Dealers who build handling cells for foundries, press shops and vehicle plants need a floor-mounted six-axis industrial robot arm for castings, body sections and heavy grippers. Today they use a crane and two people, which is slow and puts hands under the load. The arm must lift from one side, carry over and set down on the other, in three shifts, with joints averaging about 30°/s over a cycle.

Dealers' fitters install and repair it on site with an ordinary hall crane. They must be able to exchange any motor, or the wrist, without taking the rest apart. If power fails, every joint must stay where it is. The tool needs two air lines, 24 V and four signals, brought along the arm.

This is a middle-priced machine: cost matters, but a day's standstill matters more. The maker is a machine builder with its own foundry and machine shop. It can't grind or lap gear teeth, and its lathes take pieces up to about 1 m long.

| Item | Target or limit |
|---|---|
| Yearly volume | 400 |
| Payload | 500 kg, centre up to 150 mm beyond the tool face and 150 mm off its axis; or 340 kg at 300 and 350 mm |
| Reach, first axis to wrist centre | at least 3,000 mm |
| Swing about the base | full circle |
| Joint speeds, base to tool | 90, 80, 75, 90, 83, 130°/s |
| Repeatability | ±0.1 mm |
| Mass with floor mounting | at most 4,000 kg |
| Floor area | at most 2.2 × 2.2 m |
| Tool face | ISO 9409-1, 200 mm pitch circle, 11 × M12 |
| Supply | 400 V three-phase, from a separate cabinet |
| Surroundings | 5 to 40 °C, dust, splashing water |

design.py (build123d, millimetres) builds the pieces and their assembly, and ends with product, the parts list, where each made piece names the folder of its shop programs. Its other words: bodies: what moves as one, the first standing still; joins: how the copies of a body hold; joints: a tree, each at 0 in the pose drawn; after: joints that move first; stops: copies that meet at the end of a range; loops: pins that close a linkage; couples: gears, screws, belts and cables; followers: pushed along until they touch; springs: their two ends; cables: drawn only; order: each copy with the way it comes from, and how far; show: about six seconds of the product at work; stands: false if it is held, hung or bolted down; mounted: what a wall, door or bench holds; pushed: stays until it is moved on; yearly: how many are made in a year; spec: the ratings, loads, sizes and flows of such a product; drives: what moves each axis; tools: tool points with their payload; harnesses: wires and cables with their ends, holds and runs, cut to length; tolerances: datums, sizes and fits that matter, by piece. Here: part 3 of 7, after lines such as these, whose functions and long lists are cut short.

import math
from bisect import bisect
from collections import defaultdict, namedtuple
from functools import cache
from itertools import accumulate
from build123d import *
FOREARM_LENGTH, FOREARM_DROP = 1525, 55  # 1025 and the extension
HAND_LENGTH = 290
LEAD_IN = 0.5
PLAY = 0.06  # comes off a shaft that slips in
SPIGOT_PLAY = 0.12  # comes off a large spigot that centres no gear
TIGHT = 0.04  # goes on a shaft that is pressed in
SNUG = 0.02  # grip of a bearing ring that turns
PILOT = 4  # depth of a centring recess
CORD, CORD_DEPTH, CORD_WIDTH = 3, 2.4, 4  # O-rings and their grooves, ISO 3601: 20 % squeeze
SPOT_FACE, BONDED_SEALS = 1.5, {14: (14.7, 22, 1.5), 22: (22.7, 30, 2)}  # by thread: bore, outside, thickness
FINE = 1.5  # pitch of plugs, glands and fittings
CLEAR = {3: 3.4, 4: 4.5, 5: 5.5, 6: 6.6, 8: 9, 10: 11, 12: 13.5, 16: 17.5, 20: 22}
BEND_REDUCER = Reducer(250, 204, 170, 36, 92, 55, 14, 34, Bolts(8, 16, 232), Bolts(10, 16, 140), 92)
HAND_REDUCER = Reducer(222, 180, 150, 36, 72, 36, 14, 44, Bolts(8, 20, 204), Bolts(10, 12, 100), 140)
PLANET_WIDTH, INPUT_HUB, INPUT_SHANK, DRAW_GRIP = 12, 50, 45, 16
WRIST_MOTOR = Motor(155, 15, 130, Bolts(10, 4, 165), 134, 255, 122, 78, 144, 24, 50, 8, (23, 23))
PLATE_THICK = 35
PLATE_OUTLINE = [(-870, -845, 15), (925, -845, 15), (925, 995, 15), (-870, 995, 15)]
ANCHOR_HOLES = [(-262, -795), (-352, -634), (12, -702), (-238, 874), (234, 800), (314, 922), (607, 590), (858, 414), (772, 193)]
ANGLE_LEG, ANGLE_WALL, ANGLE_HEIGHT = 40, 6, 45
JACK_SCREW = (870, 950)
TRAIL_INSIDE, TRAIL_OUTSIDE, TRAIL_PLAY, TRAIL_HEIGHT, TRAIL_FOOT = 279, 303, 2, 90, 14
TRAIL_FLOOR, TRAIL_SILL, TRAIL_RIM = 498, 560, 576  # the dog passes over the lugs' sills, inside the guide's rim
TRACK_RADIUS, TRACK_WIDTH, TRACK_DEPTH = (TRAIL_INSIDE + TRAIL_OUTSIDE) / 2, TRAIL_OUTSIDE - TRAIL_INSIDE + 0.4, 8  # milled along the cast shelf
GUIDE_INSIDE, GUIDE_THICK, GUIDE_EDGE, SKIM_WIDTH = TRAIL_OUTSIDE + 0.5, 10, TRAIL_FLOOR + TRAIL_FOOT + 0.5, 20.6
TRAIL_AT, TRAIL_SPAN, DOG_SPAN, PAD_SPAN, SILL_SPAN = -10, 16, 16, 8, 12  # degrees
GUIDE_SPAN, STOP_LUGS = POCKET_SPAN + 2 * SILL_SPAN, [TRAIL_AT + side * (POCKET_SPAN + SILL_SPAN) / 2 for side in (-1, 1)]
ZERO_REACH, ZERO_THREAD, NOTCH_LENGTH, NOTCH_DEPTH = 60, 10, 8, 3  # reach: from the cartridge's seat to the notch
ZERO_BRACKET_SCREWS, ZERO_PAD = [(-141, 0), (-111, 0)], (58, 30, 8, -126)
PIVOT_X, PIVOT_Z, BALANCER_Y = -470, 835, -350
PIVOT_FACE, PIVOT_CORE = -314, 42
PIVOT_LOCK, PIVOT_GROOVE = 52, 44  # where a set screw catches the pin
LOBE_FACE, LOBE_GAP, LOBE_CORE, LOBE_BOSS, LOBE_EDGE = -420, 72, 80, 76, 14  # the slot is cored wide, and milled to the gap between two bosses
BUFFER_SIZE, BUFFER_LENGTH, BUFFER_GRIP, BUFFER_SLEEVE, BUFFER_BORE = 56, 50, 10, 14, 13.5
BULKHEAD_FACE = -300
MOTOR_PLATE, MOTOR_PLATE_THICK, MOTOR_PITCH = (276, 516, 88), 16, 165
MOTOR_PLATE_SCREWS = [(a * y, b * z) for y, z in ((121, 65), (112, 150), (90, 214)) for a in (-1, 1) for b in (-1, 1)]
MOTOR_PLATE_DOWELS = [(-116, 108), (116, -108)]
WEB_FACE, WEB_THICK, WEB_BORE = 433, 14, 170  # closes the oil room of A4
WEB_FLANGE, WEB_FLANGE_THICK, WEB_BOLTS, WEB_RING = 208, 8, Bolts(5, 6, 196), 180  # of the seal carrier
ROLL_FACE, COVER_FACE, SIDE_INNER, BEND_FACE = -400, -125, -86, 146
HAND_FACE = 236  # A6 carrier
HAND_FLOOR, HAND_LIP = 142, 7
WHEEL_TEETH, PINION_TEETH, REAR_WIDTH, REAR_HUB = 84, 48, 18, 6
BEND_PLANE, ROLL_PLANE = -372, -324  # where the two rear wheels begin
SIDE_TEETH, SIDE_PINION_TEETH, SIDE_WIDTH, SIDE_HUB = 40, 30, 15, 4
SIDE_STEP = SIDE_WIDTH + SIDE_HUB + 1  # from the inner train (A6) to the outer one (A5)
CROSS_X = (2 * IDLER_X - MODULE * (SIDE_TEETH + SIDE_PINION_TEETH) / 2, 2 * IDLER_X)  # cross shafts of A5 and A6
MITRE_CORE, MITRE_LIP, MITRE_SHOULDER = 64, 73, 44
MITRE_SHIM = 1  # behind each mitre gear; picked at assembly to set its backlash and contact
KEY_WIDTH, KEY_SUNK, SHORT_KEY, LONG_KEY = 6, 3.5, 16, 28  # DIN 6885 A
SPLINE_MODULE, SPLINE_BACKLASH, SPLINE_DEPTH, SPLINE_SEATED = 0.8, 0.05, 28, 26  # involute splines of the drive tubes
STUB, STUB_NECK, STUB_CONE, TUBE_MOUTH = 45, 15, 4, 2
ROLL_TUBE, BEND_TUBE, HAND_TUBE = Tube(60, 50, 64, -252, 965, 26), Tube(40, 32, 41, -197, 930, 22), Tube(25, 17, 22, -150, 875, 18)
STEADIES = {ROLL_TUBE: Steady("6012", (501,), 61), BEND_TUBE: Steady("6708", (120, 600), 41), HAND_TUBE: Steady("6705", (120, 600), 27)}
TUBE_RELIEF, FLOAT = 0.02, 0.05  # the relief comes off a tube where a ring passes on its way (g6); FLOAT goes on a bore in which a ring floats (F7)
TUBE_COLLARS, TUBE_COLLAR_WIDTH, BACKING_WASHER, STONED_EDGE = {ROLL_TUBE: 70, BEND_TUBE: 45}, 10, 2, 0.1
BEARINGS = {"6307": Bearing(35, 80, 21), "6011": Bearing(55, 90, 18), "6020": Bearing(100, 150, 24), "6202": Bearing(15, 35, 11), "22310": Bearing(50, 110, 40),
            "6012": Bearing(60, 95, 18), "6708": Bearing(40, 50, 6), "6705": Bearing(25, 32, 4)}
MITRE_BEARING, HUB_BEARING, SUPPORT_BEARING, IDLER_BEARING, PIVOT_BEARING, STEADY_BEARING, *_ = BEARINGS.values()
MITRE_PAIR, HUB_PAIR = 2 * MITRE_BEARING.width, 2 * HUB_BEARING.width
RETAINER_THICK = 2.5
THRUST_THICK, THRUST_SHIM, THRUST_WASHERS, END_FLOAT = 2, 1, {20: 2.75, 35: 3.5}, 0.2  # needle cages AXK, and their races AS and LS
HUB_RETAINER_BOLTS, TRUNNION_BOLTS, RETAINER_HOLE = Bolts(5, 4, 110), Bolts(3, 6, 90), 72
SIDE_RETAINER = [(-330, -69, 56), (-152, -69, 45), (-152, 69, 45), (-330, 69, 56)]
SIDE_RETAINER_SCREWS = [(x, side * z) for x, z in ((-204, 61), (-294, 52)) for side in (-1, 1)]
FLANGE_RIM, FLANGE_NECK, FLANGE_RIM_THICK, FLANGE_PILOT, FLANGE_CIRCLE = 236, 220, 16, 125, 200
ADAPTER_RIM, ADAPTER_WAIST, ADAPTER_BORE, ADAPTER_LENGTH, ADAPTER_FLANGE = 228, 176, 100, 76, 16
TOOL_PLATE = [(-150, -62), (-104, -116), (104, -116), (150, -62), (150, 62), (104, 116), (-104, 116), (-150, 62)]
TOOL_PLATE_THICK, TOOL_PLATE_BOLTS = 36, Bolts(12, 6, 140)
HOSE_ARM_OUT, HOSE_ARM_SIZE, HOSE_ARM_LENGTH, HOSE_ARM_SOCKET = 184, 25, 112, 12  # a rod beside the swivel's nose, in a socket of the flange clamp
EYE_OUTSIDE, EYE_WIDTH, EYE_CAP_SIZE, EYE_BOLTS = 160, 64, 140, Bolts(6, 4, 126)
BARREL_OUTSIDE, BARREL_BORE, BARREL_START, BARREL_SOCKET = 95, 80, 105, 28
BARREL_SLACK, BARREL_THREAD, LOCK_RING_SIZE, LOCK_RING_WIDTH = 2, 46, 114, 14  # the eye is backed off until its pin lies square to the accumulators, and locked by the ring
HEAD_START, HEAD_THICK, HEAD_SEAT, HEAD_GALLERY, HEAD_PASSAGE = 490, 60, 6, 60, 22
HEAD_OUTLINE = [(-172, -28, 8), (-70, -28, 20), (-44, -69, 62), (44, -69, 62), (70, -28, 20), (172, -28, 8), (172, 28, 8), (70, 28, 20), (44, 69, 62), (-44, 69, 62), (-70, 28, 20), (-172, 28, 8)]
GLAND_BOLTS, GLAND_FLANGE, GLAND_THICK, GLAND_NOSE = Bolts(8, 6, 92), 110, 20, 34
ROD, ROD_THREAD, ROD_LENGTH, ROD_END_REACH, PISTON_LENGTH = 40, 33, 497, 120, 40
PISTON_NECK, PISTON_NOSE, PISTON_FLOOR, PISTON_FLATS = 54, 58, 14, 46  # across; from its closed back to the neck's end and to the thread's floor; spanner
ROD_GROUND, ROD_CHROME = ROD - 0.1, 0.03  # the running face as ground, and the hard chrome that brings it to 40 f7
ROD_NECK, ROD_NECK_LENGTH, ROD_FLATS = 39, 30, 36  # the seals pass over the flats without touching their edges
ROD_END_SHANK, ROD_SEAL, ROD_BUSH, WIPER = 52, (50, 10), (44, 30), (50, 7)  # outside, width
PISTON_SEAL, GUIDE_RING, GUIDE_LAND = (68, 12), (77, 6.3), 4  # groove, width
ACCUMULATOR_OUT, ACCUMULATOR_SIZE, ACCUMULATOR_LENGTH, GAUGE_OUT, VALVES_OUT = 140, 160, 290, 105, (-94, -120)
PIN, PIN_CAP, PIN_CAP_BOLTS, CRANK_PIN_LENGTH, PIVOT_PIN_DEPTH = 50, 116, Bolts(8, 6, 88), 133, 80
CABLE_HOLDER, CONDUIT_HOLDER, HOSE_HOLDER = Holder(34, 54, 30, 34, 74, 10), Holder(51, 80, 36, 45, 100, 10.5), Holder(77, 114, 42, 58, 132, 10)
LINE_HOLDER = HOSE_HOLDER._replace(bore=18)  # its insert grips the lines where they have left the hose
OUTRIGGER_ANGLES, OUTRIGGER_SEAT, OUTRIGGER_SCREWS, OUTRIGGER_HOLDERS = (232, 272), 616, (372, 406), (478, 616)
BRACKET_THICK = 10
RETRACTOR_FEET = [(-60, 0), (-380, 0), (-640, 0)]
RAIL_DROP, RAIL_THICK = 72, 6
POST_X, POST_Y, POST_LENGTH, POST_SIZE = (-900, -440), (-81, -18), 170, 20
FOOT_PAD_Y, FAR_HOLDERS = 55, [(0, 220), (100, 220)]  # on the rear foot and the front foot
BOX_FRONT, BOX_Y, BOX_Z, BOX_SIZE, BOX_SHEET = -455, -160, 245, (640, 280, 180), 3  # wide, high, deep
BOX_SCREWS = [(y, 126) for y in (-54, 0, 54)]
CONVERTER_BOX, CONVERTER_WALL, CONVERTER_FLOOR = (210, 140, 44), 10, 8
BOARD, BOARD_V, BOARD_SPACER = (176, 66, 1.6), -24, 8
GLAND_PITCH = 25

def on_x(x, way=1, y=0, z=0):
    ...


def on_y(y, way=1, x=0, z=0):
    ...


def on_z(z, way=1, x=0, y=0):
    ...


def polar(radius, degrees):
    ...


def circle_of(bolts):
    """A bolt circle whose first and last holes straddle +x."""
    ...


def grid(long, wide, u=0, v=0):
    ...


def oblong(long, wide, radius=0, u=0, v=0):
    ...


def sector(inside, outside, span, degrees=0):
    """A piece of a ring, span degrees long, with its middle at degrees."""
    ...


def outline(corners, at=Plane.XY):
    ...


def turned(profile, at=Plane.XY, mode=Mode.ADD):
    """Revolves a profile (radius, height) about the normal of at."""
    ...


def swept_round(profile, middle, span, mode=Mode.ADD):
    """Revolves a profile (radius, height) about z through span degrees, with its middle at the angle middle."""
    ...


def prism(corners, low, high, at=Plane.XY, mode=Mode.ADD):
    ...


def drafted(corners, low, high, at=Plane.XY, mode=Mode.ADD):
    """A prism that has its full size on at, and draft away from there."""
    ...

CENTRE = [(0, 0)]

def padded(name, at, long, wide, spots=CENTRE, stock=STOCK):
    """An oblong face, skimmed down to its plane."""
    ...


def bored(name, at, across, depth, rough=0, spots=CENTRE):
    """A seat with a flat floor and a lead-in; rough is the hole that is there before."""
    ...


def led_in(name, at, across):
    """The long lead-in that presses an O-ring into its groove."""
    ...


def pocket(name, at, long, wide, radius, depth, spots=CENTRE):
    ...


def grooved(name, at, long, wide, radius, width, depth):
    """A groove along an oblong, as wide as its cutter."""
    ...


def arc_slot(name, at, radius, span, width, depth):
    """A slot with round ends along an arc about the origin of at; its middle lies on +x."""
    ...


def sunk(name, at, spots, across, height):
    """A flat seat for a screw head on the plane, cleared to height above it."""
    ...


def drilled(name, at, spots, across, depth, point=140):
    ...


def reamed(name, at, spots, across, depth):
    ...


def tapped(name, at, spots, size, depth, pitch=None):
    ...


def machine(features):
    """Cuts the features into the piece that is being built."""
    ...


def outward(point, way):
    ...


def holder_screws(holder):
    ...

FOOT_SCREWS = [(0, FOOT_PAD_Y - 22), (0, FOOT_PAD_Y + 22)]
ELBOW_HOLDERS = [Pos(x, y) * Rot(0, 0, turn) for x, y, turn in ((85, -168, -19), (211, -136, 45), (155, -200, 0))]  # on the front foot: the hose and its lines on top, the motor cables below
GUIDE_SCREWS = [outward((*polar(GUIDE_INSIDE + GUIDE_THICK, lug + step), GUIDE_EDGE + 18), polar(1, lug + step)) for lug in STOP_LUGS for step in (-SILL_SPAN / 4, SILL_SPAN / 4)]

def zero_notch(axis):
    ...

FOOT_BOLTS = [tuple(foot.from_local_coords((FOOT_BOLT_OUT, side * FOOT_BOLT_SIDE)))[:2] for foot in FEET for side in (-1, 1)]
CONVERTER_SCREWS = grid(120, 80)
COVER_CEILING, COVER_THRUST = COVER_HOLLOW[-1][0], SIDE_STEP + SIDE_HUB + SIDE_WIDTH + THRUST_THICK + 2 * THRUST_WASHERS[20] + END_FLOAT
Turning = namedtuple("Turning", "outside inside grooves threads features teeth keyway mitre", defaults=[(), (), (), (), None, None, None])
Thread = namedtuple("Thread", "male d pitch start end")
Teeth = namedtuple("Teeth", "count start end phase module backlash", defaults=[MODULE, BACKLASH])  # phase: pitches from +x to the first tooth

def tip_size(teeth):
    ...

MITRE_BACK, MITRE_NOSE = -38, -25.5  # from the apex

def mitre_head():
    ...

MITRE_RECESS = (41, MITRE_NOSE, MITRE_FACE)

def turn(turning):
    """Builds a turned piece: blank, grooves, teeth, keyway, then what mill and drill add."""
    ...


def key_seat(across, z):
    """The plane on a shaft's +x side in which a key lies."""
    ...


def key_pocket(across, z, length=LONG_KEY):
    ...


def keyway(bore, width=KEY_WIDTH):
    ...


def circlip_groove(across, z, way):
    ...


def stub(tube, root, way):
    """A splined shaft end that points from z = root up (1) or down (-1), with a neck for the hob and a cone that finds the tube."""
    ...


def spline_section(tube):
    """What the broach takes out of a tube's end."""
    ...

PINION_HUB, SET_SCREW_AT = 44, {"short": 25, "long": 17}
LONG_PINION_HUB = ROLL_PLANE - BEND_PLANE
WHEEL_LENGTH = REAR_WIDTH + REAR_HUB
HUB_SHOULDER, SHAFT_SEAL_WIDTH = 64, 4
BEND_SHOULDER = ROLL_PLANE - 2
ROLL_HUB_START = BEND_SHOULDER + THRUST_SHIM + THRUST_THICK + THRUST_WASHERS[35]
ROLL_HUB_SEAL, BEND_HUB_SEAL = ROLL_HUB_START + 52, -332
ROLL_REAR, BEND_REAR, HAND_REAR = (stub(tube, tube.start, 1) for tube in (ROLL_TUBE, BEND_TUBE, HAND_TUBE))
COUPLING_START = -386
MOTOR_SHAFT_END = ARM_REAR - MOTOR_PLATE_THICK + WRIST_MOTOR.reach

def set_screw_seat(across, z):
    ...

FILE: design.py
REAR_WHEEL = Turning([(tip_size(WHEEL_TEETH), 0, REAR_WIDTH), (HUB_SHOULDER, REAR_WIDTH, WHEEL_LENGTH)], [(HUB_BEARING.bore - SNUG, 0, WHEEL_LENGTH)],
                     teeth=Teeth(WHEEL_TEETH, 0, REAR_WIDTH, 0.5), keyway=keyway(HUB_BEARING.bore))
SHORT_PINION = Turning([(tip_size(PINION_TEETH), 0, REAR_WIDTH), (PINION_HUB, REAR_WIDTH, 32)], [(WRIST_MOTOR.shaft, 0, 32)], teeth=Teeth(PINION_TEETH, 0, REAR_WIDTH, 0),
                       keyway=keyway(WRIST_MOTOR.shaft, WRIST_MOTOR.key), features=[tapped("set screw", set_screw_seat(PINION_HUB, SET_SCREW_AT["short"]), CENTRE, 6, 13)])
LONG_PINION = Turning([(PINION_HUB, 0, LONG_PINION_HUB), (tip_size(PINION_TEETH), LONG_PINION_HUB, LONG_PINION_HUB + REAR_WIDTH)], [(WRIST_MOTOR.shaft, 0, LONG_PINION_HUB + REAR_WIDTH)],
                      teeth=Teeth(PINION_TEETH, LONG_PINION_HUB, LONG_PINION_HUB + REAR_WIDTH, 0), keyway=keyway(WRIST_MOTOR.shaft, WRIST_MOTOR.key),
                      features=[tapped("set screw", set_screw_seat(PINION_HUB, SET_SCREW_AT["long"]), CENTRE, 6, 13)])
ROLL_HUB = Turning([(HUB_BEARING.bore + SNUG, ROLL_HUB_START, BULKHEAD_FACE + HUB_PAIR), (HUB_SHOULDER, BULKHEAD_FACE + HUB_PAIR, ROLL_TUBE.start - 3),
                    (HUB_SHOULDER, ROLL_TUBE.start - 3, ROLL_TUBE.start, HUB_SHOULDER - 3), *ROLL_REAR.steps],
                   [(42 - SNUG, ROLL_HUB_START, ROLL_HUB_SEAL + SHAFT_SEAL_WIDTH), (36, ROLL_HUB_SEAL + SHAFT_SEAL_WIDTH, ROLL_TUBE.start + STUB)], [ROLL_REAR.neck],
                   features=[key_pocket(HUB_BEARING.bore, BULKHEAD_FACE - 1 - SHORT_KEY / 2, SHORT_KEY)], teeth=ROLL_REAR.teeth)
SLIDE_WASHER = 1.5
BEND_HUB = Turning([(HUB_BEARING.bore + SNUG, BEND_PLANE, BEND_PLANE + WHEEL_LENGTH), (HUB_SHOULDER, BEND_PLANE + WHEEL_LENGTH, BEND_SHOULDER), (35, BEND_SHOULDER, BEND_TUBE.start), *BEND_REAR.steps],
                   [(40, BEND_PLANE, BEND_HUB_SEAL - 1), (26, BEND_HUB_SEAL - 1, BEND_HUB_SEAL + SHAFT_SEAL_WIDTH), (21, BEND_HUB_SEAL + SHAFT_SEAL_WIDTH, BEND_TUBE.start + STUB)],
                   [circlip_groove(35, ROLL_TUBE.start + STUB + SLIDE_WASHER + 0.1, 1), BEND_REAR.neck],
                   features=[key_pocket(HUB_BEARING.bore, BEND_PLANE + WHEEL_LENGTH / 2, SHORT_KEY)], teeth=BEND_REAR.teeth)
HAND_COUPLING = Turning([(38, COUPLING_START, -335), (20, -335, HAND_TUBE.start), *HAND_REAR.steps],
                        [(WRIST_MOTOR.shaft + PLAY / 2, COUPLING_START, MOTOR_SHAFT_END), (0, MOTOR_SHAFT_END, HAND_TUBE.start + STUB)], [HAND_REAR.neck], teeth=HAND_REAR.teeth,
                        features=[pocket("slot for the motor's key", key_seat(38, COUPLING_START), 84, WRIST_MOTOR.key, WRIST_MOTOR.key / 2, 9)])  # the motor plugs into its F7 bore

WEB_BACK = -WEB_THICK - WEB_FLANGE_THICK
SEAL_CARRIER = Turning([(WEB_FLANGE, WEB_BACK, -WEB_THICK), (WEB_BORE - SPIGOT_PLAY, -WEB_THICK, 0)], [(66, WEB_BACK, -10), (80, -10, 0)],
                       features=[grooved("O-ring groove", on_z(-WEB_THICK), WEB_RING, WEB_RING, WEB_RING / 2, CORD_WIDTH, CORD_DEPTH),
                                 drilled("screws", on_z(-WEB_THICK), circle_of(WEB_BOLTS), CLEAR[WEB_BOLTS.size], WEB_FLANGE_THICK)])


def tube_ends(tube):
    return tube.start + STUB - SPLINE_SEATED, tube.end - STUB + tube.engaged


def tube_journal(tube):
    """The seat of a steady bearing; the smallest ring takes half the grip."""
    return tube.outside + (SNUG / 2 if tube is HAND_TUBE else SNUG)


def drive_tube(tube):
    """Precision tube, bonded on its rear spline and sliding on the front one. Its bearings come on from the ends, up to the shoulders."""
    (start, end), (number, heights, bar) = tube_ends(tube), STEADIES[tube]
    width, slim, journal = BEARINGS[number].width, tube.outside - TUBE_RELIEF, tube_journal(tube)
    if tube in TUBE_COLLARS:
        grooves, edge, rear, front = [], STONED_EDGE, heights[0] - TUBE_COLLAR_WIDTH, heights[-1] + width + TUBE_COLLAR_WIDTH
    else:
        grooves = [circlip_groove(tube.outside, heights[0], -1), circlip_groove(tube.outside, heights[-1] + width, 1)]
        edge, rear, front = LEAD_IN, grooves[0][1], grooves[1][2]
    nose = slim - 2 * edge
    if len(heights) == 1:
        steps = [(bar, start, heights[0] - BACKING_WASHER), (journal, heights[0] - BACKING_WASHER, front)]
    else:
        steps = [(nose, start, start + edge, slim), (slim, start + edge, rear), (journal, rear, heights[0] + width), (bar, heights[0] + width, heights[1]), (journal, heights[1], front)]
    bore = tube.inside + FLOAT * (tube is not HAND_TUBE)
    mouth, first, last = bore + 2 * TUBE_MOUTH, start + TUBE_MOUTH, end - TUBE_MOUTH
    return Turning([*steps, (slim, front, end - edge), (slim, end - edge, end, nose)], [(mouth, start, first, bore), (bore, first, last), (bore, last, end, mouth)], grooves)


def tube_collar(tube):
    return Turning([(TUBE_COLLARS[tube], 0, TUBE_COLLAR_WIDTH)], [(tube_journal(tube) - TIGHT, 0, TUBE_COLLAR_WIDTH)])


def spline_spans(tube):
    start, end = tube_ends(tube)
    return (start, start + SPLINE_DEPTH), (end - SPLINE_DEPTH, end)


# Wrist; mitre shafts have their apex at the origin
GEAR_LENGTH = SIDE_HUB + SIDE_WIDTH
MITRE_JOURNAL = MITRE_PAIR + MITRE_SHIM
PAIR_START = COVER_FACE + MITRE_JOURNAL
NEEDLE_DEPTH, SHAFT_FLAT = 70, 7
IDLER_LIP = SIDE_WIDTH - IDLER_BEARING.width
OUTER_TRAIN_END = COVER_FACE - SIDE_STEP - GEAR_LENGTH
OUTER_IDLER_START = OUTER_TRAIN_END + IDLER_BEARING.width
BEND_APEX, HAND_APEX = (FOREARM_LENGTH + x for x in CROSS_X)
BEND_STUB, HAND_STUB = BEND_TUBE.end - BEND_APEX, HAND_TUBE.end - HAND_APEX
ROLL_PAIR_END = ROLL_FACE - CROSS_X[0]
BEND_FRONT, HAND_FRONT = stub(BEND_TUBE, BEND_STUB, -1), stub(HAND_TUBE, HAND_STUB, -1)
HAND_MITRE_END = CROSS_X[0] - CROSS_X[1] + MITRE_NOSE + THRUST_THICK + 2 * THRUST_WASHERS[20] + MITRE_SHIM
JOURNAL, SMALL_JOURNAL = MITRE_BEARING.bore + SNUG, IDLER_BEARING.bore + SNUG / 2
CROSS_HEAD = [(MITRE_SHOULDER, PAIR_START, MITRE_BACK), *mitre_head()]
NEEDLE_BORE = [(26 - SNUG, MITRE_NOSE - NEEDLE_DEPTH, MITRE_NOSE), MITRE_RECESS]

BEND_MITRE_SHAFT = Turning([*BEND_FRONT.steps, (MITRE_BEARING.bore - PLAY, BEND_STUB, ROLL_PAIR_END), (JOURNAL, ROLL_PAIR_END, ROLL_PAIR_END + MITRE_JOURNAL),
                            (MITRE_SHOULDER, ROLL_PAIR_END + MITRE_JOURNAL, MITRE_BACK), *mitre_head()], [(21, BEND_STUB - STUB, MITRE_NOSE - NEEDLE_DEPTH), *NEEDLE_BORE],
                           [BEND_FRONT.neck], teeth=BEND_FRONT.teeth, mitre=0.5)
HAND_MITRE_GEAR = Turning([(34, HAND_MITRE_END, MITRE_BACK), *mitre_head()], [(20 - TIGHT, HAND_MITRE_END, MITRE_NOSE), MITRE_RECESS], keyway=keyway(20), mitre=0.5)
HAND_INNER_SHAFT = Turning([*HAND_FRONT.steps, (20, HAND_STUB, MITRE_NOSE)], grooves=[circlip_groove(20, BEND_TUBE.end - STUB - HAND_APEX - 0.1, -1), HAND_FRONT.neck],
                           features=[key_pocket(20, MITRE_NOSE - 20)], teeth=HAND_FRONT.teeth)
BEND_CROSS_SHAFT = Turning([(JOURNAL, OUTER_TRAIN_END, PAIR_START), *CROSS_HEAD], [(0, OUTER_TRAIN_END, MITRE_NOSE), MITRE_RECESS],
                           features=[key_pocket(MITRE_BEARING.bore, OUTER_TRAIN_END + 19)], mitre=0)
HAND_CROSS_SHAFT = Turning([(SMALL_JOURNAL, OUTER_TRAIN_END - 3, OUTER_IDLER_START), (20, OUTER_IDLER_START, COVER_FACE - GEAR_LENGTH), (JOURNAL, COVER_FACE - GEAR_LENGTH, PAIR_START), *CROSS_HEAD],
                           [(0, OUTER_TRAIN_END - 3, MITRE_NOSE), MITRE_RECESS], [circlip_groove(15, OUTER_TRAIN_END, -1)], features=[key_pocket(MITRE_BEARING.bore, COVER_FACE - 9, SHORT_KEY)], mitre=0)
HAND_MITRE_SLEEVE = Turning([(JOURNAL, COVER_FACE - GEAR_LENGTH, PAIR_START), *CROSS_HEAD], [(21, COVER_FACE - GEAR_LENGTH, MITRE_NOSE - NEEDLE_DEPTH), *NEEDLE_BORE],
                            features=[key_pocket(MITRE_BEARING.bore, COVER_FACE - 9, SHORT_KEY)], mitre=0)
HAND_MITRE_PINION = Turning([(20 - PLAY, -HAND_FLOOR - 42, -HAND_FLOOR - 8), (28, -HAND_FLOOR - 8, -HAND_FLOOR), (JOURNAL, -HAND_FLOOR, MITRE_JOURNAL - HAND_FLOOR),
                             (MITRE_SHOULDER, MITRE_JOURNAL - HAND_FLOOR, MITRE_BACK), *mitre_head()], [(0, -HAND_FLOOR - 42, MITRE_NOSE), MITRE_RECESS], 
                            features=[padded("driving flat", key_seat(2 * SHAFT_FLAT, -HAND_FLOOR - 33), 50, 24, stock=10 - SHAFT_FLAT)], mitre=0.5)
BEND_PLANETS = BEND_FACE - BEND_REDUCER.length - 2 - PLANET_WIDTH
BEND_INPUT_SHAFT = Turning([(20, COVER_FACE - COVER_THRUST + 1, BEND_PLANETS), (20 - PLAY, BEND_PLANETS, BEND_PLANETS + 34)],
                           features=[key_pocket(20, OUTER_TRAIN_END + 10, SHORT_KEY), padded("driving flat", key_seat(2 * SHAFT_FLAT, BEND_PLANETS + 22), 50, 24, stock=10 - SHAFT_FLAT)])
IDLER_STUD = Turning([(16 + TIGHT, -24, 0), (20, 0, SIDE_HUB + IDLER_LIP), (SMALL_JOURNAL, SIDE_HUB + IDLER_LIP, SIDE_STEP + GEAR_LENGTH + 3)], grooves=[circlip_groove(15, SIDE_STEP + GEAR_LENGTH, 1)])
IDLER_SPACER = Turning([(20, 0, SIDE_STEP - IDLER_BEARING.width)], [(15.2, 0, SIDE_STEP - IDLER_BEARING.width)])


def side_gear(count, bore, hub):
    return Turning([(MITRE_SHOULDER, 0, hub), (tip_size(count), hub, hub + SIDE_WIDTH)], [(bore, 0, hub + SIDE_WIDTH)], teeth=Teeth(count, hub, hub + SIDE_WIDTH, 0), keyway=keyway(bore))


SIDE_GEAR = side_gear(SIDE_TEETH, JOURNAL - TIGHT, SIDE_HUB)
END_GEAR = side_gear(SIDE_TEETH, 20 - TIGHT, SIDE_HUB)
SIDE_PINION = side_gear(SIDE_PINION_TEETH, JOURNAL - TIGHT, SIDE_HUB + SIDE_STEP)
IDLER_GEAR = Turning([(tip_size(SIDE_TEETH), 0, SIDE_WIDTH)], [(30, 0, IDLER_LIP), (IDLER_BEARING.outside - SNUG, IDLER_LIP, SIDE_WIDTH)], teeth=Teeth(SIDE_TEETH, 0, SIDE_WIDTH, 0))

# Tool flange and adapter: z = 0 is the mounting face
FLANGE_BACK = HAND_FACE - HAND_LENGTH
FLANGE_GRIP = 33
FLANGE_DOWEL, *FLANGE_SCREWS = [polar(FLANGE_CIRCLE / 2, angle) for angle in range(0, 360, 30)]
TOOL_FLANGE = Turning([(FLANGE_NECK, FLANGE_BACK - PILOT, -FLANGE_RIM_THICK), (FLANGE_RIM, -FLANGE_RIM_THICK, 0)], [(HAND_REDUCER.carrier, FLANGE_BACK - PILOT, FLANGE_BACK), (30, FLANGE_BACK, -10), (FLANGE_PILOT, -10, 0)],
                      features=[sunk("carrier screw seats", on_z(FLANGE_BACK + FLANGE_GRIP), circle_of(HAND_REDUCER.carrier_bolts), 18, 12),
                                drilled("carrier screws", on_z(FLANGE_BACK + FLANGE_GRIP), circle_of(HAND_REDUCER.carrier_bolts), CLEAR[10], FLANGE_GRIP + 1),
                                tapped("tool screws", on_z(0), FLANGE_SCREWS, 12, 18), reamed("tool dowel H7", on_z(0), [FLANGE_DOWEL], 12, 13), zero_notch("A6")])
TOOL_DOWELS = [polar(TOOL_PLATE_BOLTS.circle / 2, angle) for angle in (0, 180)]
TOOL_ADAPTER = Turning([(FLANGE_PILOT - PLAY, -6, 0), (ADAPTER_RIM, 0, ADAPTER_LENGTH)], [(ADAPTER_BORE, -6, ADAPTER_LENGTH)], [(ADAPTER_WAIST, ADAPTER_FLANGE, ADAPTER_LENGTH - ADAPTER_FLANGE)],
                       features=[drilled("driver holes", on_z(ADAPTER_LENGTH), FLANGE_SCREWS, 20, ADAPTER_FLANGE + 1), tapped("tool plate screws", on_z(ADAPTER_LENGTH), circle_of(TOOL_PLATE_BOLTS), 12, 22),
                                 drilled("flange screws", on_z(0, -1), FLANGE_SCREWS, CLEAR[12], ADAPTER_FLANGE + 1), reamed("dowel H7", on_z(0, -1), [FLANGE_DOWEL], 12, ADAPTER_FLANGE + 1),
                                 reamed("tool plate dowels H7", on_z(ADAPTER_LENGTH), TOOL_DOWELS, 12, 13)])

# Counterbalancer
PIVOT_HALF = PIVOT_BEARING.width / 2
PIVOT_COLLAR = PIVOT_FACE - BALANCER_Y - PIVOT_HALF
HEAD_END = HEAD_START + HEAD_THICK
EYE_CAP = Turning([(PIVOT_BEARING.outside - 0.2, PIVOT_HALF, EYE_WIDTH / 2), (EYE_CAP_SIZE, EYE_WIDTH / 2, EYE_WIDTH / 2 + 6)], [(96, PIVOT_HALF, EYE_WIDTH / 2), (0, EYE_WIDTH / 2, EYE_WIDTH / 2 + 6)],
                  features=[drilled("screws", on_z(EYE_WIDTH / 2 + 6), circle_of(EYE_BOLTS), CLEAR[EYE_BOLTS.size], 7), tapped("grease nipple", on_z(EYE_WIDTH / 2 + 6), CENTRE, 10, 8, 1)])
PIVOT_PIN_HEAD = PIVOT_COLLAR + PIVOT_BEARING.width
PIVOT_PIN = Turning([(PIN + SNUG, -PIVOT_PIN_DEPTH, PIVOT_PIN_HEAD), (60, PIVOT_PIN_HEAD, PIVOT_PIN_HEAD + 8)], grooves=[(PIVOT_GROOVE, -PIVOT_LOCK - 5.2, 5.2 - PIVOT_LOCK)],
                    features=[tapped("puller thread", on_z(PIVOT_PIN_HEAD + 8), CENTRE, 12, 23)])
PIVOT_SPACER = Turning([(60, 0, PIVOT_COLLAR)], [(PIN + 0.2, 0, PIVOT_COLLAR)])
CRANK_PIN = Turning([(PIN - PLAY, -CRANK_PIN_LENGTH, 0), (PIN_CAP, 0, 8)], features=[
    drilled("screws", on_z(8), circle_of(PIN_CAP_BOLTS), CLEAR[PIN_CAP_BOLTS.size], 9), drilled("grease way", on_z(8), CENTRE, 9, BALANCER_Y - LOBE_FACE + 12, 118),
    tapped("grease nipple", on_z(8), CENTRE, 10, 8, 1), drilled("grease outlet", key_seat(PIN - PLAY, LOBE_FACE - BALANCER_Y), CENTRE, 4, 23)])
CYLINDER_BARREL = Turning([(BARREL_OUTSIDE - 3, BARREL_START, BARREL_START + 7), (BARREL_OUTSIDE, BARREL_START + 7, HEAD_START + HEAD_SEAT)],
                          [(BARREL_BORE + 4, BARREL_START, BARREL_START + 6, BARREL_BORE), (BARREL_BORE, BARREL_START + 6, HEAD_START + HEAD_SEAT)],
                          [(BARREL_OUTSIDE - 3, BARREL_START + BARREL_THREAD, BARREL_START + BARREL_THREAD + 5)], [Thread(True, BARREL_OUTSIDE, 2, BARREL_START, BARREL_START + BARREL_THREAD)])
LOCK_RING = Turning([(LOCK_RING_SIZE, 0, LOCK_RING_WIDTH)], [(BARREL_OUTSIDE, 0, LOCK_RING_WIDTH)], threads=[Thread(False, BARREL_OUTSIDE, 2, 0, LOCK_RING_WIDTH)], features=[
    drilled("for a pin spanner", outward((*polar(LOCK_RING_SIZE / 2, angle), LOCK_RING_WIDTH / 2), polar(1, angle)), CENTRE, 8, 4, 118) for angle in range(45, 360, 90)])
GLAND_BACK, WIPER_AT = -22, GLAND_NOSE - WIPER[1]
BUSH_AT = WIPER_AT - ROD_BUSH[1]
CYLINDER_GLAND = Turning([(HEAD_GALLERY - PLAY, GLAND_BACK, 0), (GLAND_FLANGE, 0, GLAND_THICK), (64, GLAND_THICK, GLAND_NOSE)],
                         [(ROD_SEAL[0], GLAND_BACK, GLAND_BACK + ROD_SEAL[1]), (ROD + 0.4, GLAND_BACK + ROD_SEAL[1], BUSH_AT), (ROD_BUSH[0] - TIGHT, BUSH_AT, WIPER_AT), (WIPER[0], WIPER_AT, GLAND_NOSE)],
                         [(HEAD_GALLERY - 2 * CORD_DEPTH, -9, CORD_WIDTH - 9)],
                         features=[drilled("screws", on_z(GLAND_THICK), circle_of(GLAND_BOLTS), CLEAR[GLAND_BOLTS.size], GLAND_THICK + 1)])
UNDERCUT, UNDERCUT_WIDTH = 30, 7  # behind the rod's threads
PISTON = Turning([(BARREL_BORE - 0.6, 0, PISTON_LENGTH), (PISTON_NECK, PISTON_LENGTH, PISTON_NOSE)], [(0, 0, PISTON_FLOOR), (ROD_THREAD, PISTON_FLOOR, PISTON_NOSE)],
                 [(across, z, z + width) for (across, width), z in ((PISTON_SEAL, (PISTON_LENGTH - PISTON_SEAL[1]) / 2), (GUIDE_RING, GUIDE_LAND), (GUIDE_RING, PISTON_LENGTH - GUIDE_LAND - GUIDE_RING[1]))],
                 [Thread(False, ROD_THREAD, 2, PISTON_FLOOR + 4, PISTON_NOSE)],  # blind, so that no oil can pass along it
                 [pocket("spanner flats", on_z(PISTON_NOSE), 50, 18, 7, 15, [(0, side * (PISTON_FLATS / 2 + 9)) for side in (1, -1)])])
ROD_NECK_START = ROD_LENGTH - ROD_NECK_LENGTH
PISTON_ROD = Turning([(ROD_THREAD, -PISTON_LENGTH, 0), (ROD_GROUND, 0, ROD_NECK_START - 2), (ROD_GROUND, ROD_NECK_START - 2, ROD_NECK_START, ROD_NECK),
                      (ROD_NECK, ROD_NECK_START, ROD_LENGTH), (ROD_THREAD, ROD_LENGTH, ROD_LENGTH + 45)],
                     grooves=[(UNDERCUT, -UNDERCUT_WIDTH, 0), (UNDERCUT, ROD_LENGTH, ROD_LENGTH + UNDERCUT_WIDTH)],
                     threads=[Thread(True, ROD_THREAD, 2, -PISTON_LENGTH, -UNDERCUT_WIDTH), Thread(True, ROD_THREAD, 2, ROD_LENGTH + UNDERCUT_WIDTH, ROD_LENGTH + 45)],
                     features=[padded("spanner flat", Plane(Rot(0, 0, angle) * key_seat(ROD_FLATS, ROD_LENGTH - 11).location), 26, 24, stock=(ROD_NECK - ROD_FLATS) / 2) for angle in (0, 180)])
HOSE_ARM = Turning([(HOSE_ARM_SIZE, 0, HOSE_ARM_LENGTH)], features=[tapped("screw", on_z(0, -1), CENTRE, 12, 24)])
RETRACTOR_POST = Turning([(POST_SIZE, 0, POST_LENGTH)], features=[tapped("screw", at, CENTRE, 8, 18) for at in (on_z(0, -1), on_z(POST_LENGTH))])


def make_cylinder_barrel():
    with BuildPart() as piece:
        turn(CYLINDER_BARREL)
    return piece.part


def make_lock_ring():
    with BuildPart() as piece:
        turn(LOCK_RING)
    return piece.part


def make_piston_rod():
    with BuildPart() as piece:
        turn(PISTON_ROD)
    return piece.part


def make_piston():
    with BuildPart() as piece:
        turn(PISTON)
    return piece.part


def make_pivot_spacer():
    with BuildPart() as piece:
        turn(PIVOT_SPACER)
    return piece.part


def make_cylinder_gland():
    with BuildPart() as piece:
        turn(CYLINDER_GLAND)
    return piece.part


def make_crank_pin():
    with BuildPart() as piece:
        turn(CRANK_PIN)
    return piece.part


def make_pivot_pin():
    with BuildPart() as piece:
        turn(PIVOT_PIN)
    return piece.part


def make_eye_cap():
    with BuildPart() as piece:
        turn(EYE_CAP)
    return piece.part


def make_roll_hub():
    with BuildPart() as piece:
        turn(ROLL_HUB)
    return piece.part


def make_rear_wheel():
    with BuildPart() as piece:
        turn(REAR_WHEEL)
    return piece.part


def make_bend_hub():
    with BuildPart() as piece:
        turn(BEND_HUB)
    return piece.part


def make_long_pinion():
    with BuildPart() as piece:
        turn(LONG_PINION)
    return piece.part


def make_short_pinion():
    with BuildPart() as piece:
        turn(SHORT_PINION)
    return piece.part


def make_hand_coupling():
    with BuildPart() as piece:
        turn(HAND_COUPLING)
    return piece.part


def make_bend_mitre_shaft():
    with BuildPart() as piece:
        turn(BEND_MITRE_SHAFT)
    return piece.part


def make_hand_inner_shaft():
    with BuildPart() as piece:
        turn(HAND_INNER_SHAFT)
    return piece.part


def make_hand_mitre_gear():
    with BuildPart() as piece:
        turn(HAND_MITRE_GEAR)
    return piece.part


def make_bend_cross_shaft():
    with BuildPart() as piece:
        turn(BEND_CROSS_SHAFT)
    return piece.part


def make_hand_cross_shaft():
    with BuildPart() as piece:
        turn(HAND_CROSS_SHAFT)
    return piece.part


def make_hand_mitre_sleeve():
    with BuildPart() as piece:
        turn(HAND_MITRE_SLEEVE)
    return piece.part


def make_hand_mitre_pinion():
    with BuildPart() as piece:
        turn(HAND_MITRE_PINION)
    return piece.part


def make_tool_flange():
    with BuildPart() as piece:
        turn(TOOL_FLANGE)
    return piece.part


def make_idler_stud():
    with BuildPart() as piece:
        turn(IDLER_STUD)
    return piece.part


def make_side_gear():
    with BuildPart() as piece:
        turn(SIDE_GEAR)
    return piece.part


def make_idler_gear():
    with BuildPart() as piece:
        turn(IDLER_GEAR)
    return piece.part


def make_idler_spacer():
    with BuildPart() as piece:
        turn(IDLER_SPACER)
    return piece.part


def make_side_pinion():
    with BuildPart() as piece:
        turn(SIDE_PINION)
    return piece.part


def make_bend_input_shaft():
    with BuildPart() as piece:
        turn(BEND_INPUT_SHAFT)
    return piece.part


def make_end_gear():
    with BuildPart() as piece:
        turn(END_GEAR)
    return piece.part


def make_seal_carrier():
    with BuildPart() as piece:
        turn(SEAL_CARRIER)
    return piece.part


def make_retractor_post():
    with BuildPart() as piece:
        turn(RETRACTOR_POST)
    return piece.part


def make_tool_adapter():
    with BuildPart() as piece:
        turn(TOOL_ADAPTER)
    return piece.part


def splined_tube(tube):
    turn(drive_tube(tube))
    for span in spline_spans(tube):
        prism(spline_section(tube), *span, mode=Mode.SUBTRACT)


def make_outer_collar():
    with BuildPart() as piece:
        turn(tube_collar(ROLL_TUBE))
    return piece.part


def make_middle_collar():
    with BuildPart() as piece:
        turn(tube_collar(BEND_TUBE))
    return piece.part


def make_outer_drive_tube():
    with BuildPart() as piece:
        splined_tube(ROLL_TUBE)
    return piece.part


def make_middle_drive_tube():
    with BuildPart() as piece:
        splined_tube(BEND_TUBE)
    return piece.part


def make_inner_drive_tube():
    with BuildPart() as piece:
        splined_tube(HAND_TUBE)
    return piece.part


# ---------------------------------------------------------------- plates and milled blocks
# holes are (diameter, spots) and windows are outlines, both cut with the outline; features are machined afterwards.
Slab = namedtuple("Slab", "outline thick holes windows features", defaults=[(), (), ()])


def slab(plate):
    with BuildSketch() as flat:
        add(outline(plate.outline))
        for across, spots in plate.holes:
            with Locations(*spots):
                Circle(across / 2, mode=Mode.SUBTRACT)
        for window in plate.windows:
            add(outline(window), mode=Mode.SUBTRACT)
    extrude(flat.sketch, plate.thick, dir=(0, 0, 1))
    if plate.features:
        machine(plate.features)


def shifted(spots, u, v):
    return [(a + u, b + v) for a, b in spots]


def in_track(span, outside=TRAIL_OUTSIDE):
    """The outline of a block in the trailing stop's track, about its own middle."""
    return [(u - TRACK_RADIUS, *rest) for u, *rest in sector(TRAIL_INSIDE, outside, span)]


FLOOR_PLATE = Slab(PLATE_OUTLINE, PLATE_THICK, features=[tapped("robot bolts and jack screw", on_z(PLATE_THICK), FOOT_BOLTS + [JACK_SCREW], 20, PLATE_THICK + 5),
                                                         drilled("anchors", on_z(PLATE_THICK), ANCHOR_HOLES, 24, PLATE_THICK + 1)])
WRIST_MOTORS = [(0, -MOTOR_PITCH), (0, 0), (0, MOTOR_PITCH)]

REAR_PLATE = Slab(oblong(*MOTOR_PLATE), MOTOR_PLATE_THICK, features=[
    drilled("screws", on_z(MOTOR_PLATE_THICK), MOTOR_PLATE_SCREWS, CLEAR[8], MOTOR_PLATE_THICK),
    reamed("dowels", on_z(MOTOR_PLATE_THICK), MOTOR_PLATE_DOWELS, 12, MOTOR_PLATE_THICK + 1),
    tapped("motor screws", on_z(MOTOR_PLATE_THICK), [spot for motor in WRIST_MOTORS for spot in shifted(circle_of(WRIST_MOTOR.bolts), *motor)], 10, MOTOR_PLATE_THICK + 3),
    bored("motor spigots H7", on_z(MOTOR_PLATE_THICK), WRIST_MOTOR.spigot, MOTOR_PLATE_THICK + 1, spots=WRIST_MOTORS)])
TOOL_SOCKET, *TOOL_INLETS = [on_y(TOOL_PLATE[1][1], -1, x, TOOL_PLATE_THICK / 2) for x in (-35, 80, 40)]  # on the far side
TOOL_FITTINGS = [on_x(TOOL_PLATE[0][0], -1, 0, TOOL_PLATE_THICK / 2), *TOOL_INLETS]
TOOL_BASE = Slab(TOOL_PLATE, TOOL_PLATE_THICK, features=[
    sunk("screw seats", on_z(22), circle_of(TOOL_PLATE_BOLTS), 20, TOOL_PLATE_THICK - 22), drilled("screws", on_z(22), circle_of(TOOL_PLATE_BOLTS), CLEAR[12], 22),
    bored("tool pilot H7", on_z(TOOL_PLATE_THICK), ADAPTER_BORE, TOOL_PLATE_THICK + 1), drilled("air outlets", on_z(TOOL_PLATE_THICK), [tuple(seat.offset(-30).origin)[:2] for seat in TOOL_FITTINGS], 6, 20),
    reamed("dowels H7", on_z(0, -1), TOOL_DOWELS, 12, 13), drilled("way for the tool's lead", TOOL_SOCKET, CENTRE, 18.5, 96, 118), tapped("round connector", TOOL_SOCKET, CENTRE, 20, 12, FINE),
    *[feature for seat in TOOL_FITTINGS for feature in (drilled("air way", seat, CENTRE, 6, 36, 118), tapped("air coupling", seat, CENTRE, 14, 12, FINE))]])
HEAD_PLUGS = [on_x(side * (HEAD_OUTLINE[5][0] - SPOT_FACE), side, 0, HEAD_PASSAGE) for side in (1, -1)]
GAUGE_SEAT, *VALVE_SEATS = [on_y(HEAD_OUTLINE[6][1] - SPOT_FACE, 1, out, HEAD_PASSAGE) for out in (GAUGE_OUT, *VALVES_OUT)]
ACCUMULATOR_SEATS = [on_z(SPOT_FACE, -1, side * ACCUMULATOR_OUT) for side in (-1, 1)]


def sealed_port(name, at, size, depth):
    """For a fitting that tightens on a bonded seal; at is the spot face."""
    return [sunk(f"{name}, spot face", at, CENTRE, size + 10, SPOT_FACE), tapped(name, at, CENTRE, size, depth, FINE)]


CYLINDER_HEAD = Slab(HEAD_OUTLINE, HEAD_THICK, features=[
    bored("oil gallery H8", on_z(HEAD_THICK), HEAD_GALLERY, HEAD_THICK + 1), led_in("oil gallery", on_z(HEAD_THICK), HEAD_GALLERY),
    tapped("gland screws", on_z(HEAD_THICK), circle_of(GLAND_BOLTS), GLAND_BOLTS.size, 18), bored("barrel seat", on_z(0, -1), BARREL_OUTSIDE + 0.2, HEAD_SEAT, HEAD_GALLERY),
    *[feature for seat in ACCUMULATOR_SEATS for feature in sealed_port("accumulator port", seat, 22, 15)],
    *[feature for seat in (*HEAD_PLUGS, GAUGE_SEAT, *VALVE_SEATS) for feature in sealed_port("port", seat, 14, 13)],
    *[drilled("oil way", seat, CENTRE, 12.5, 145) for seat in HEAD_PLUGS], *[drilled("branch", seat, CENTRE, 4, 25) for seat in (GAUGE_SEAT, *VALVE_SEATS)]])
TRAILING_STOP = Slab(in_track(TRAIL_SPAN, GUIDE_INSIDE + GUIDE_THICK), TRAIL_HEIGHT, features=[
    arc_slot("face over the foot", on_z(TRAIL_HEIGHT, x=-TRACK_RADIUS), TRAIL_OUTSIDE + SKIM_WIDTH / 2, TRAIL_SPAN + 2, SKIM_WIDTH, TRAIL_HEIGHT - TRAIL_FOOT)])
ZERO_BRACKET = Slab(oblong(164, 28, 8, -71), BRACKET_THICK, features=[drilled("screws", on_z(BRACKET_THICK), ZERO_BRACKET_SCREWS, CLEAR[8], BRACKET_THICK + 1),
                                                                      tapped("cartridge", on_z(BRACKET_THICK), CENTRE, ZERO_THREAD, BRACKET_THICK + 3)])
BOARD_SCREWS = grid(BOARD[0] - 10, BOARD[1] - 26, 0, -8) + [(-GLAND_PITCH / 2, 12)]
LID_SCREWS = grid(CONVERTER_BOX[0] - 13, CONVERTER_BOX[1] - 13)
LID_GROOVE = grooved("groove for the lid's seal", on_z(CONVERTER_BOX[2]), CONVERTER_BOX[0] - 13, CONVERTER_BOX[1] - 13, 14.5, CORD_WIDTH, 0.7 * CORD)
GLAND_U = [(k - 3) * GLAND_PITCH for k in range(7)]
GLAND_SEAT = on_y(-CONVERTER_BOX[1] / 2, -1, 0, 24)
CONVERTER_HOUSING = Slab(oblong(*CONVERTER_BOX[:2], 8), CONVERTER_BOX[2], features=[
    pocket("room", on_z(CONVERTER_BOX[2]), CONVERTER_BOX[0] - 2 * CONVERTER_WALL, CONVERTER_BOX[1] - 2 * CONVERTER_WALL, 11, CONVERTER_BOX[2] - CONVERTER_FLOOR),
    drilled("screws", on_z(CONVERTER_FLOOR), CONVERTER_SCREWS, CLEAR[6], CONVERTER_FLOOR), tapped("board screws", on_z(CONVERTER_FLOOR), shifted([(-u, -v) for u, v in BOARD_SCREWS], 0, -BOARD_V), 3, 5.2),
    LID_GROOVE, tapped("lid screws", on_z(CONVERTER_BOX[2]), LID_SCREWS, 5, 10), tapped("glands", GLAND_SEAT, [(u, 0) for u in GLAND_U], 12, CONVERTER_WALL + 3, FINE)])
CONVERTER_LID = Slab(CONVERTER_HOUSING.outline, BOX_SHEET, [(CLEAR[5], LID_SCREWS)])
CONVERTER_BOARD = Slab(oblong(*BOARD[:2]), BOARD[2], [(3.2, BOARD_SCREWS)])
HUB_RETAINER = Slab(oblong(112, 112, 26), RETAINER_THICK, [(RETAINER_HOLE, CENTRE), (CLEAR[5], circle_of(HUB_RETAINER_BOLTS))])
TRUNNION_RETAINER = Slab(oblong(104, 104, 48), 1.5, [(RETAINER_HOLE, CENTRE), (CLEAR[3], circle_of(TRUNNION_BOLTS))])
CROSS_RETAINER = Slab(SIDE_RETAINER, RETAINER_THICK, [(70, [(x, 0) for x in CROSS_X]), (CLEAR[5], SIDE_RETAINER_SCREWS)])
OUTRIGGER = Slab(oblong(52, 340, 12, 0, -526), BRACKET_THICK, [(CLEAR[10], [(0, -r) for r in OUTRIGGER_SCREWS])], features=[
    tapped("holder screws", on_z(BRACKET_THICK), [spot for r, holder in zip(OUTRIGGER_HOLDERS, (CONDUIT_HOLDER, HOSE_HOLDER)) for spot in shifted(holder_screws(holder), 0, -r)], 8, BRACKET_THICK + 3)])
POST_HOLES = drilled("post screws", on_z(BRACKET_THICK), [(0, y) for y in POST_Y], CLEAR[8], BRACKET_THICK + 1)
REAR_FOOT = Slab(oblong(48, 370, 8, 0, 90), BRACKET_THICK, [(CLEAR[10], FOOT_SCREWS)], features=[
    POST_HOLES, tapped("holder screws", on_z(BRACKET_THICK), shifted(holder_screws(CABLE_HOLDER), *FAR_HOLDERS[0]), 8, BRACKET_THICK + 3)])
COUPLER_AT, COUPLER_SIZE, COUPLER_SCREWS = (110, 30), (40, 120, 44), [(0, -50), (0, 50)]
FRONT_FOOT = Slab([(-24, -95, 8), (60, -95, 20), (38, -246, 12), (150, -265, 20), (200, -265, 20), (288, -182, 14), (140, -40, 20), (140, 275, 8), (76, 275, 8), (60, 100, 20), (-24, 100, 8)],
                  BRACKET_THICK, [(CLEAR[10], FOOT_SCREWS)], features=[
    POST_HOLES, tapped("holder and coupler screws", on_z(BRACKET_THICK), shifted(COUPLER_SCREWS, *COUPLER_AT) + shifted(holder_screws(CABLE_HOLDER), *FAR_HOLDERS[1]) + [
        tuple((at * Pos(*spot)).position)[:2] for at, holder in zip(ELBOW_HOLDERS, (HOSE_HOLDER, LINE_HOLDER, CABLE_HOLDER)) for spot in holder_screws(holder)], 8, BRACKET_THICK + 3)])
POSTS = [(x, y) for x in POST_X for y in POST_Y]
RETRACTOR_RAIL = Slab([(-920, -95, 8), (-420, -95, 8), (-380, -58, 20), (-10, -58, 8), (-10, 58, 8), (-720, 58, 20), (-800, 0, 20), (-920, 0, 8)], RAIL_THICK, [(CLEAR[8], POSTS + RETRACTOR_FEET)],
                      [oblong(120, 12, 6, x, y) for x in (-130, -300, -560) for y in (-42, 42)])
PLATE_ANGLE = Slab([(0, 0), (ANGLE_LEG, 0), (ANGLE_LEG, ANGLE_WALL), (ANGLE_WALL, ANGLE_WALL), (ANGLE_WALL, ANGLE_LEG), (0, ANGLE_LEG)], ANGLE_HEIGHT)

# Connector box, seen from behind with v downward: a channel, two ends and a frame, welded tight all round. The panel's screws lie outside the walls
BOX_FLANGE, BOX_END_AT, BOX_FRAME_THICK, PANEL_THICK = 26, 295, 8, 5
GASKET_THICK, GASKET_SQUEEZE = 2, 0.4
PANEL_HEIGHT = BOX_SIZE[2] + BOX_FRAME_THICK + GASKET_THICK - GASKET_SQUEEZE
EARTH_STUD, EARTH_SCREW = (-70, 100), (55, 113)
PANEL_SCREWS = grid(620, 310) + grid(372, 310) + grid(124, 310) + grid(620, 104)
Inlet = namedtuple("Inlet", "at screws window")  # bulkhead housings of sizes 24B and 16B, EN 175301-801
MOTOR_INLET, WRIST_INLET = Inlet((-200, -32), (130, 32), (108, 35)), Inlet((-200, 32), (103, 32), (82, 35))
INLETS = {"Motor connector": MOTOR_INLET, "Wrist connector": WRIST_INLET}
ROUND_INLETS, AIR_INLETS = ([(-230, v), (-170, v)] for v in (-95, 95))
BULKHEAD_SHANK, FEED_THROUGH = 9, 24
BOX_WINDOW, BOX_WINDOW_AT = (180, 100, 20), (180, 20)
GROMMET_SPOUT = Plane(Pos(-12, 0, -18) * Rot(0, -50, 0))
PANEL_OUTLINE, BOX_MOUTH = oblong(BOX_SIZE[0], BOX_SIZE[1] + 2 * BOX_FLANGE, 5), oblong(2 * BOX_END_AT, BOX_SIZE[1] - 2 * BOX_SHEET, 5)
CONNECTOR_PANEL = Slab(PANEL_OUTLINE, PANEL_THICK, [(CLEAR[5], PANEL_SCREWS)], [oblong(*inlet.window, 2, *inlet.at) for inlet in INLETS.values()], features=[
    tapped(name, on_z(PANEL_THICK), spots, size, PANEL_THICK + 3, pitch) for name, spots, size, pitch in (
        *((name.lower(), grid(*inlet.screws, *inlet.at), 4, None) for name, inlet in INLETS.items()),
        ("round connectors", ROUND_INLETS, 20, FINE), ("air couplings", AIR_INLETS, 14, FINE), ("earth stud", [EARTH_STUD], 8, None))])
PANEL_GASKET = Slab(PANEL_OUTLINE, GASKET_THICK, CONNECTOR_PANEL.holes, [BOX_MOUTH])
BOX_FRAME = Slab(PANEL_OUTLINE, BOX_FRAME_THICK, windows=[BOX_MOUTH], features=[tapped("panel screws", on_z(BOX_FRAME_THICK), PANEL_SCREWS, 5, BOX_FRAME_THICK + 2)])
BOX_INSIDE = BOX_SIZE[1] / 2 - BOX_SHEET
BOX_END = Slab([(BOX_INSIDE, BOX_SIZE[2]), (BOX_INSIDE, BOX_SHEET, BOX_SHEET), (-BOX_INSIDE, BOX_SHEET, BOX_SHEET), (-BOX_INSIDE, BOX_SIZE[2])], BOX_SHEET)
BOX_HOLES = [(y - BOX_Y, BOX_Z - z) for y, z in BOX_SCREWS]
BOX_BAR = Slab(oblong(220, 40, 4, 140, 113), BRACKET_THICK, features=[  # clamps the box's sheet right up to its fold, and earths the base
    drilled("screws", on_z(BRACKET_THICK), BOX_HOLES, CLEAR[8], BRACKET_THICK + 1), tapped("earth screw", on_z(BRACKET_THICK), [EARTH_SCREW], 8, BRACKET_THICK + 3)])


def make_floor_plate():
    with BuildPart() as piece:
        slab(FLOOR_PLATE)
    return piece.part


def make_plate_angle():
    with BuildPart() as piece:
        slab(PLATE_ANGLE)
    return piece.part


def make_converter_housing():
    with BuildPart() as piece:
        slab(CONVERTER_HOUSING)
    return piece.part


def make_converter_board():
    with BuildPart() as piece:
        slab(CONVERTER_BOARD)
    return piece.part


def make_buffer():
    with BuildPart() as piece:
        drafted(oblong(BUFFER_SIZE, BUFFER_SIZE, 5), 0, BUFFER_LENGTH)
        turned([(0, 0), (BUFFER_BORE / 2, 0), (BUFFER_BORE / 2, BUFFER_GRIP), (10.5, BUFFER_GRIP), (11.5, BUFFER_LENGTH), (0, BUFFER_LENGTH)], mode=Mode.SUBTRACT)
    return piece.part


def make_stop_pad():
    with BuildPart() as piece:
        prism(in_track(PAD_SPAN), 0, TRAIL_SILL - TRAIL_FLOOR - TRACK_DEPTH - 2)
    return piece.part


def make_trailing_stop():
    with BuildPart() as piece:
        slab(TRAILING_STOP)
    return piece.part


def make_stop_guide():
    with BuildPart() as piece:
        swept_round(oblong(GUIDE_THICK, TRAIL_RIM - GUIDE_EDGE, 0, GUIDE_INSIDE + GUIDE_THICK / 2, (TRAIL_RIM + GUIDE_EDGE) / 2), TRAIL_AT, GUIDE_SPAN)
        machine([drilled("screw", seat, CENTRE, CLEAR[10], GUIDE_THICK + 1) for seat in GUIDE_SCREWS])
    return piece.part


def make_zeroing_bracket():
    with BuildPart() as piece:
        slab(ZERO_BRACKET)
    return piece.part


def make_cylinder_head():
    with BuildPart() as piece:
        slab(CYLINDER_HEAD)
    return piece.part


def make_outrigger():
    with BuildPart() as piece:
        slab(OUTRIGGER)
    return piece.part


def make_hub_retainer():
    with BuildPart() as piece:
        slab(HUB_RETAINER)
    return piece.part


def make_rear_plate():
    with BuildPart() as piece:
        slab(REAR_PLATE)
    return piece.part


def make_cross_retainer():
    with BuildPart() as piece:
        slab(CROSS_RETAINER)
    return piece.part


def make_trunnion_retainer():
    with BuildPart() as piece:
        slab(TRUNNION_RETAINER)
    return piece.part


def make_rear_foot():
    with BuildPart() as piece:
        slab(REAR_FOOT)
    return piece.part


def make_front_foot():
    with BuildPart() as piece:
        slab(FRONT_FOOT)
    return piece.part


def make_retractor_rail():
    with BuildPart() as piece:
        slab(RETRACTOR_RAIL)
    return piece.part


def make_hose_arm():
    with BuildPart() as piece:
        turn(HOSE_ARM)
    return piece.part


def make_tool_base():
    with BuildPart() as piece:
        slab(TOOL_BASE)
    return piece.part


def make_box_bar():
    with BuildPart() as piece:
        slab(BOX_BAR)
    return piece.part


def make_connector_panel():
    with BuildPart() as piece:
        slab(CONNECTOR_PANEL)
    return piece.part
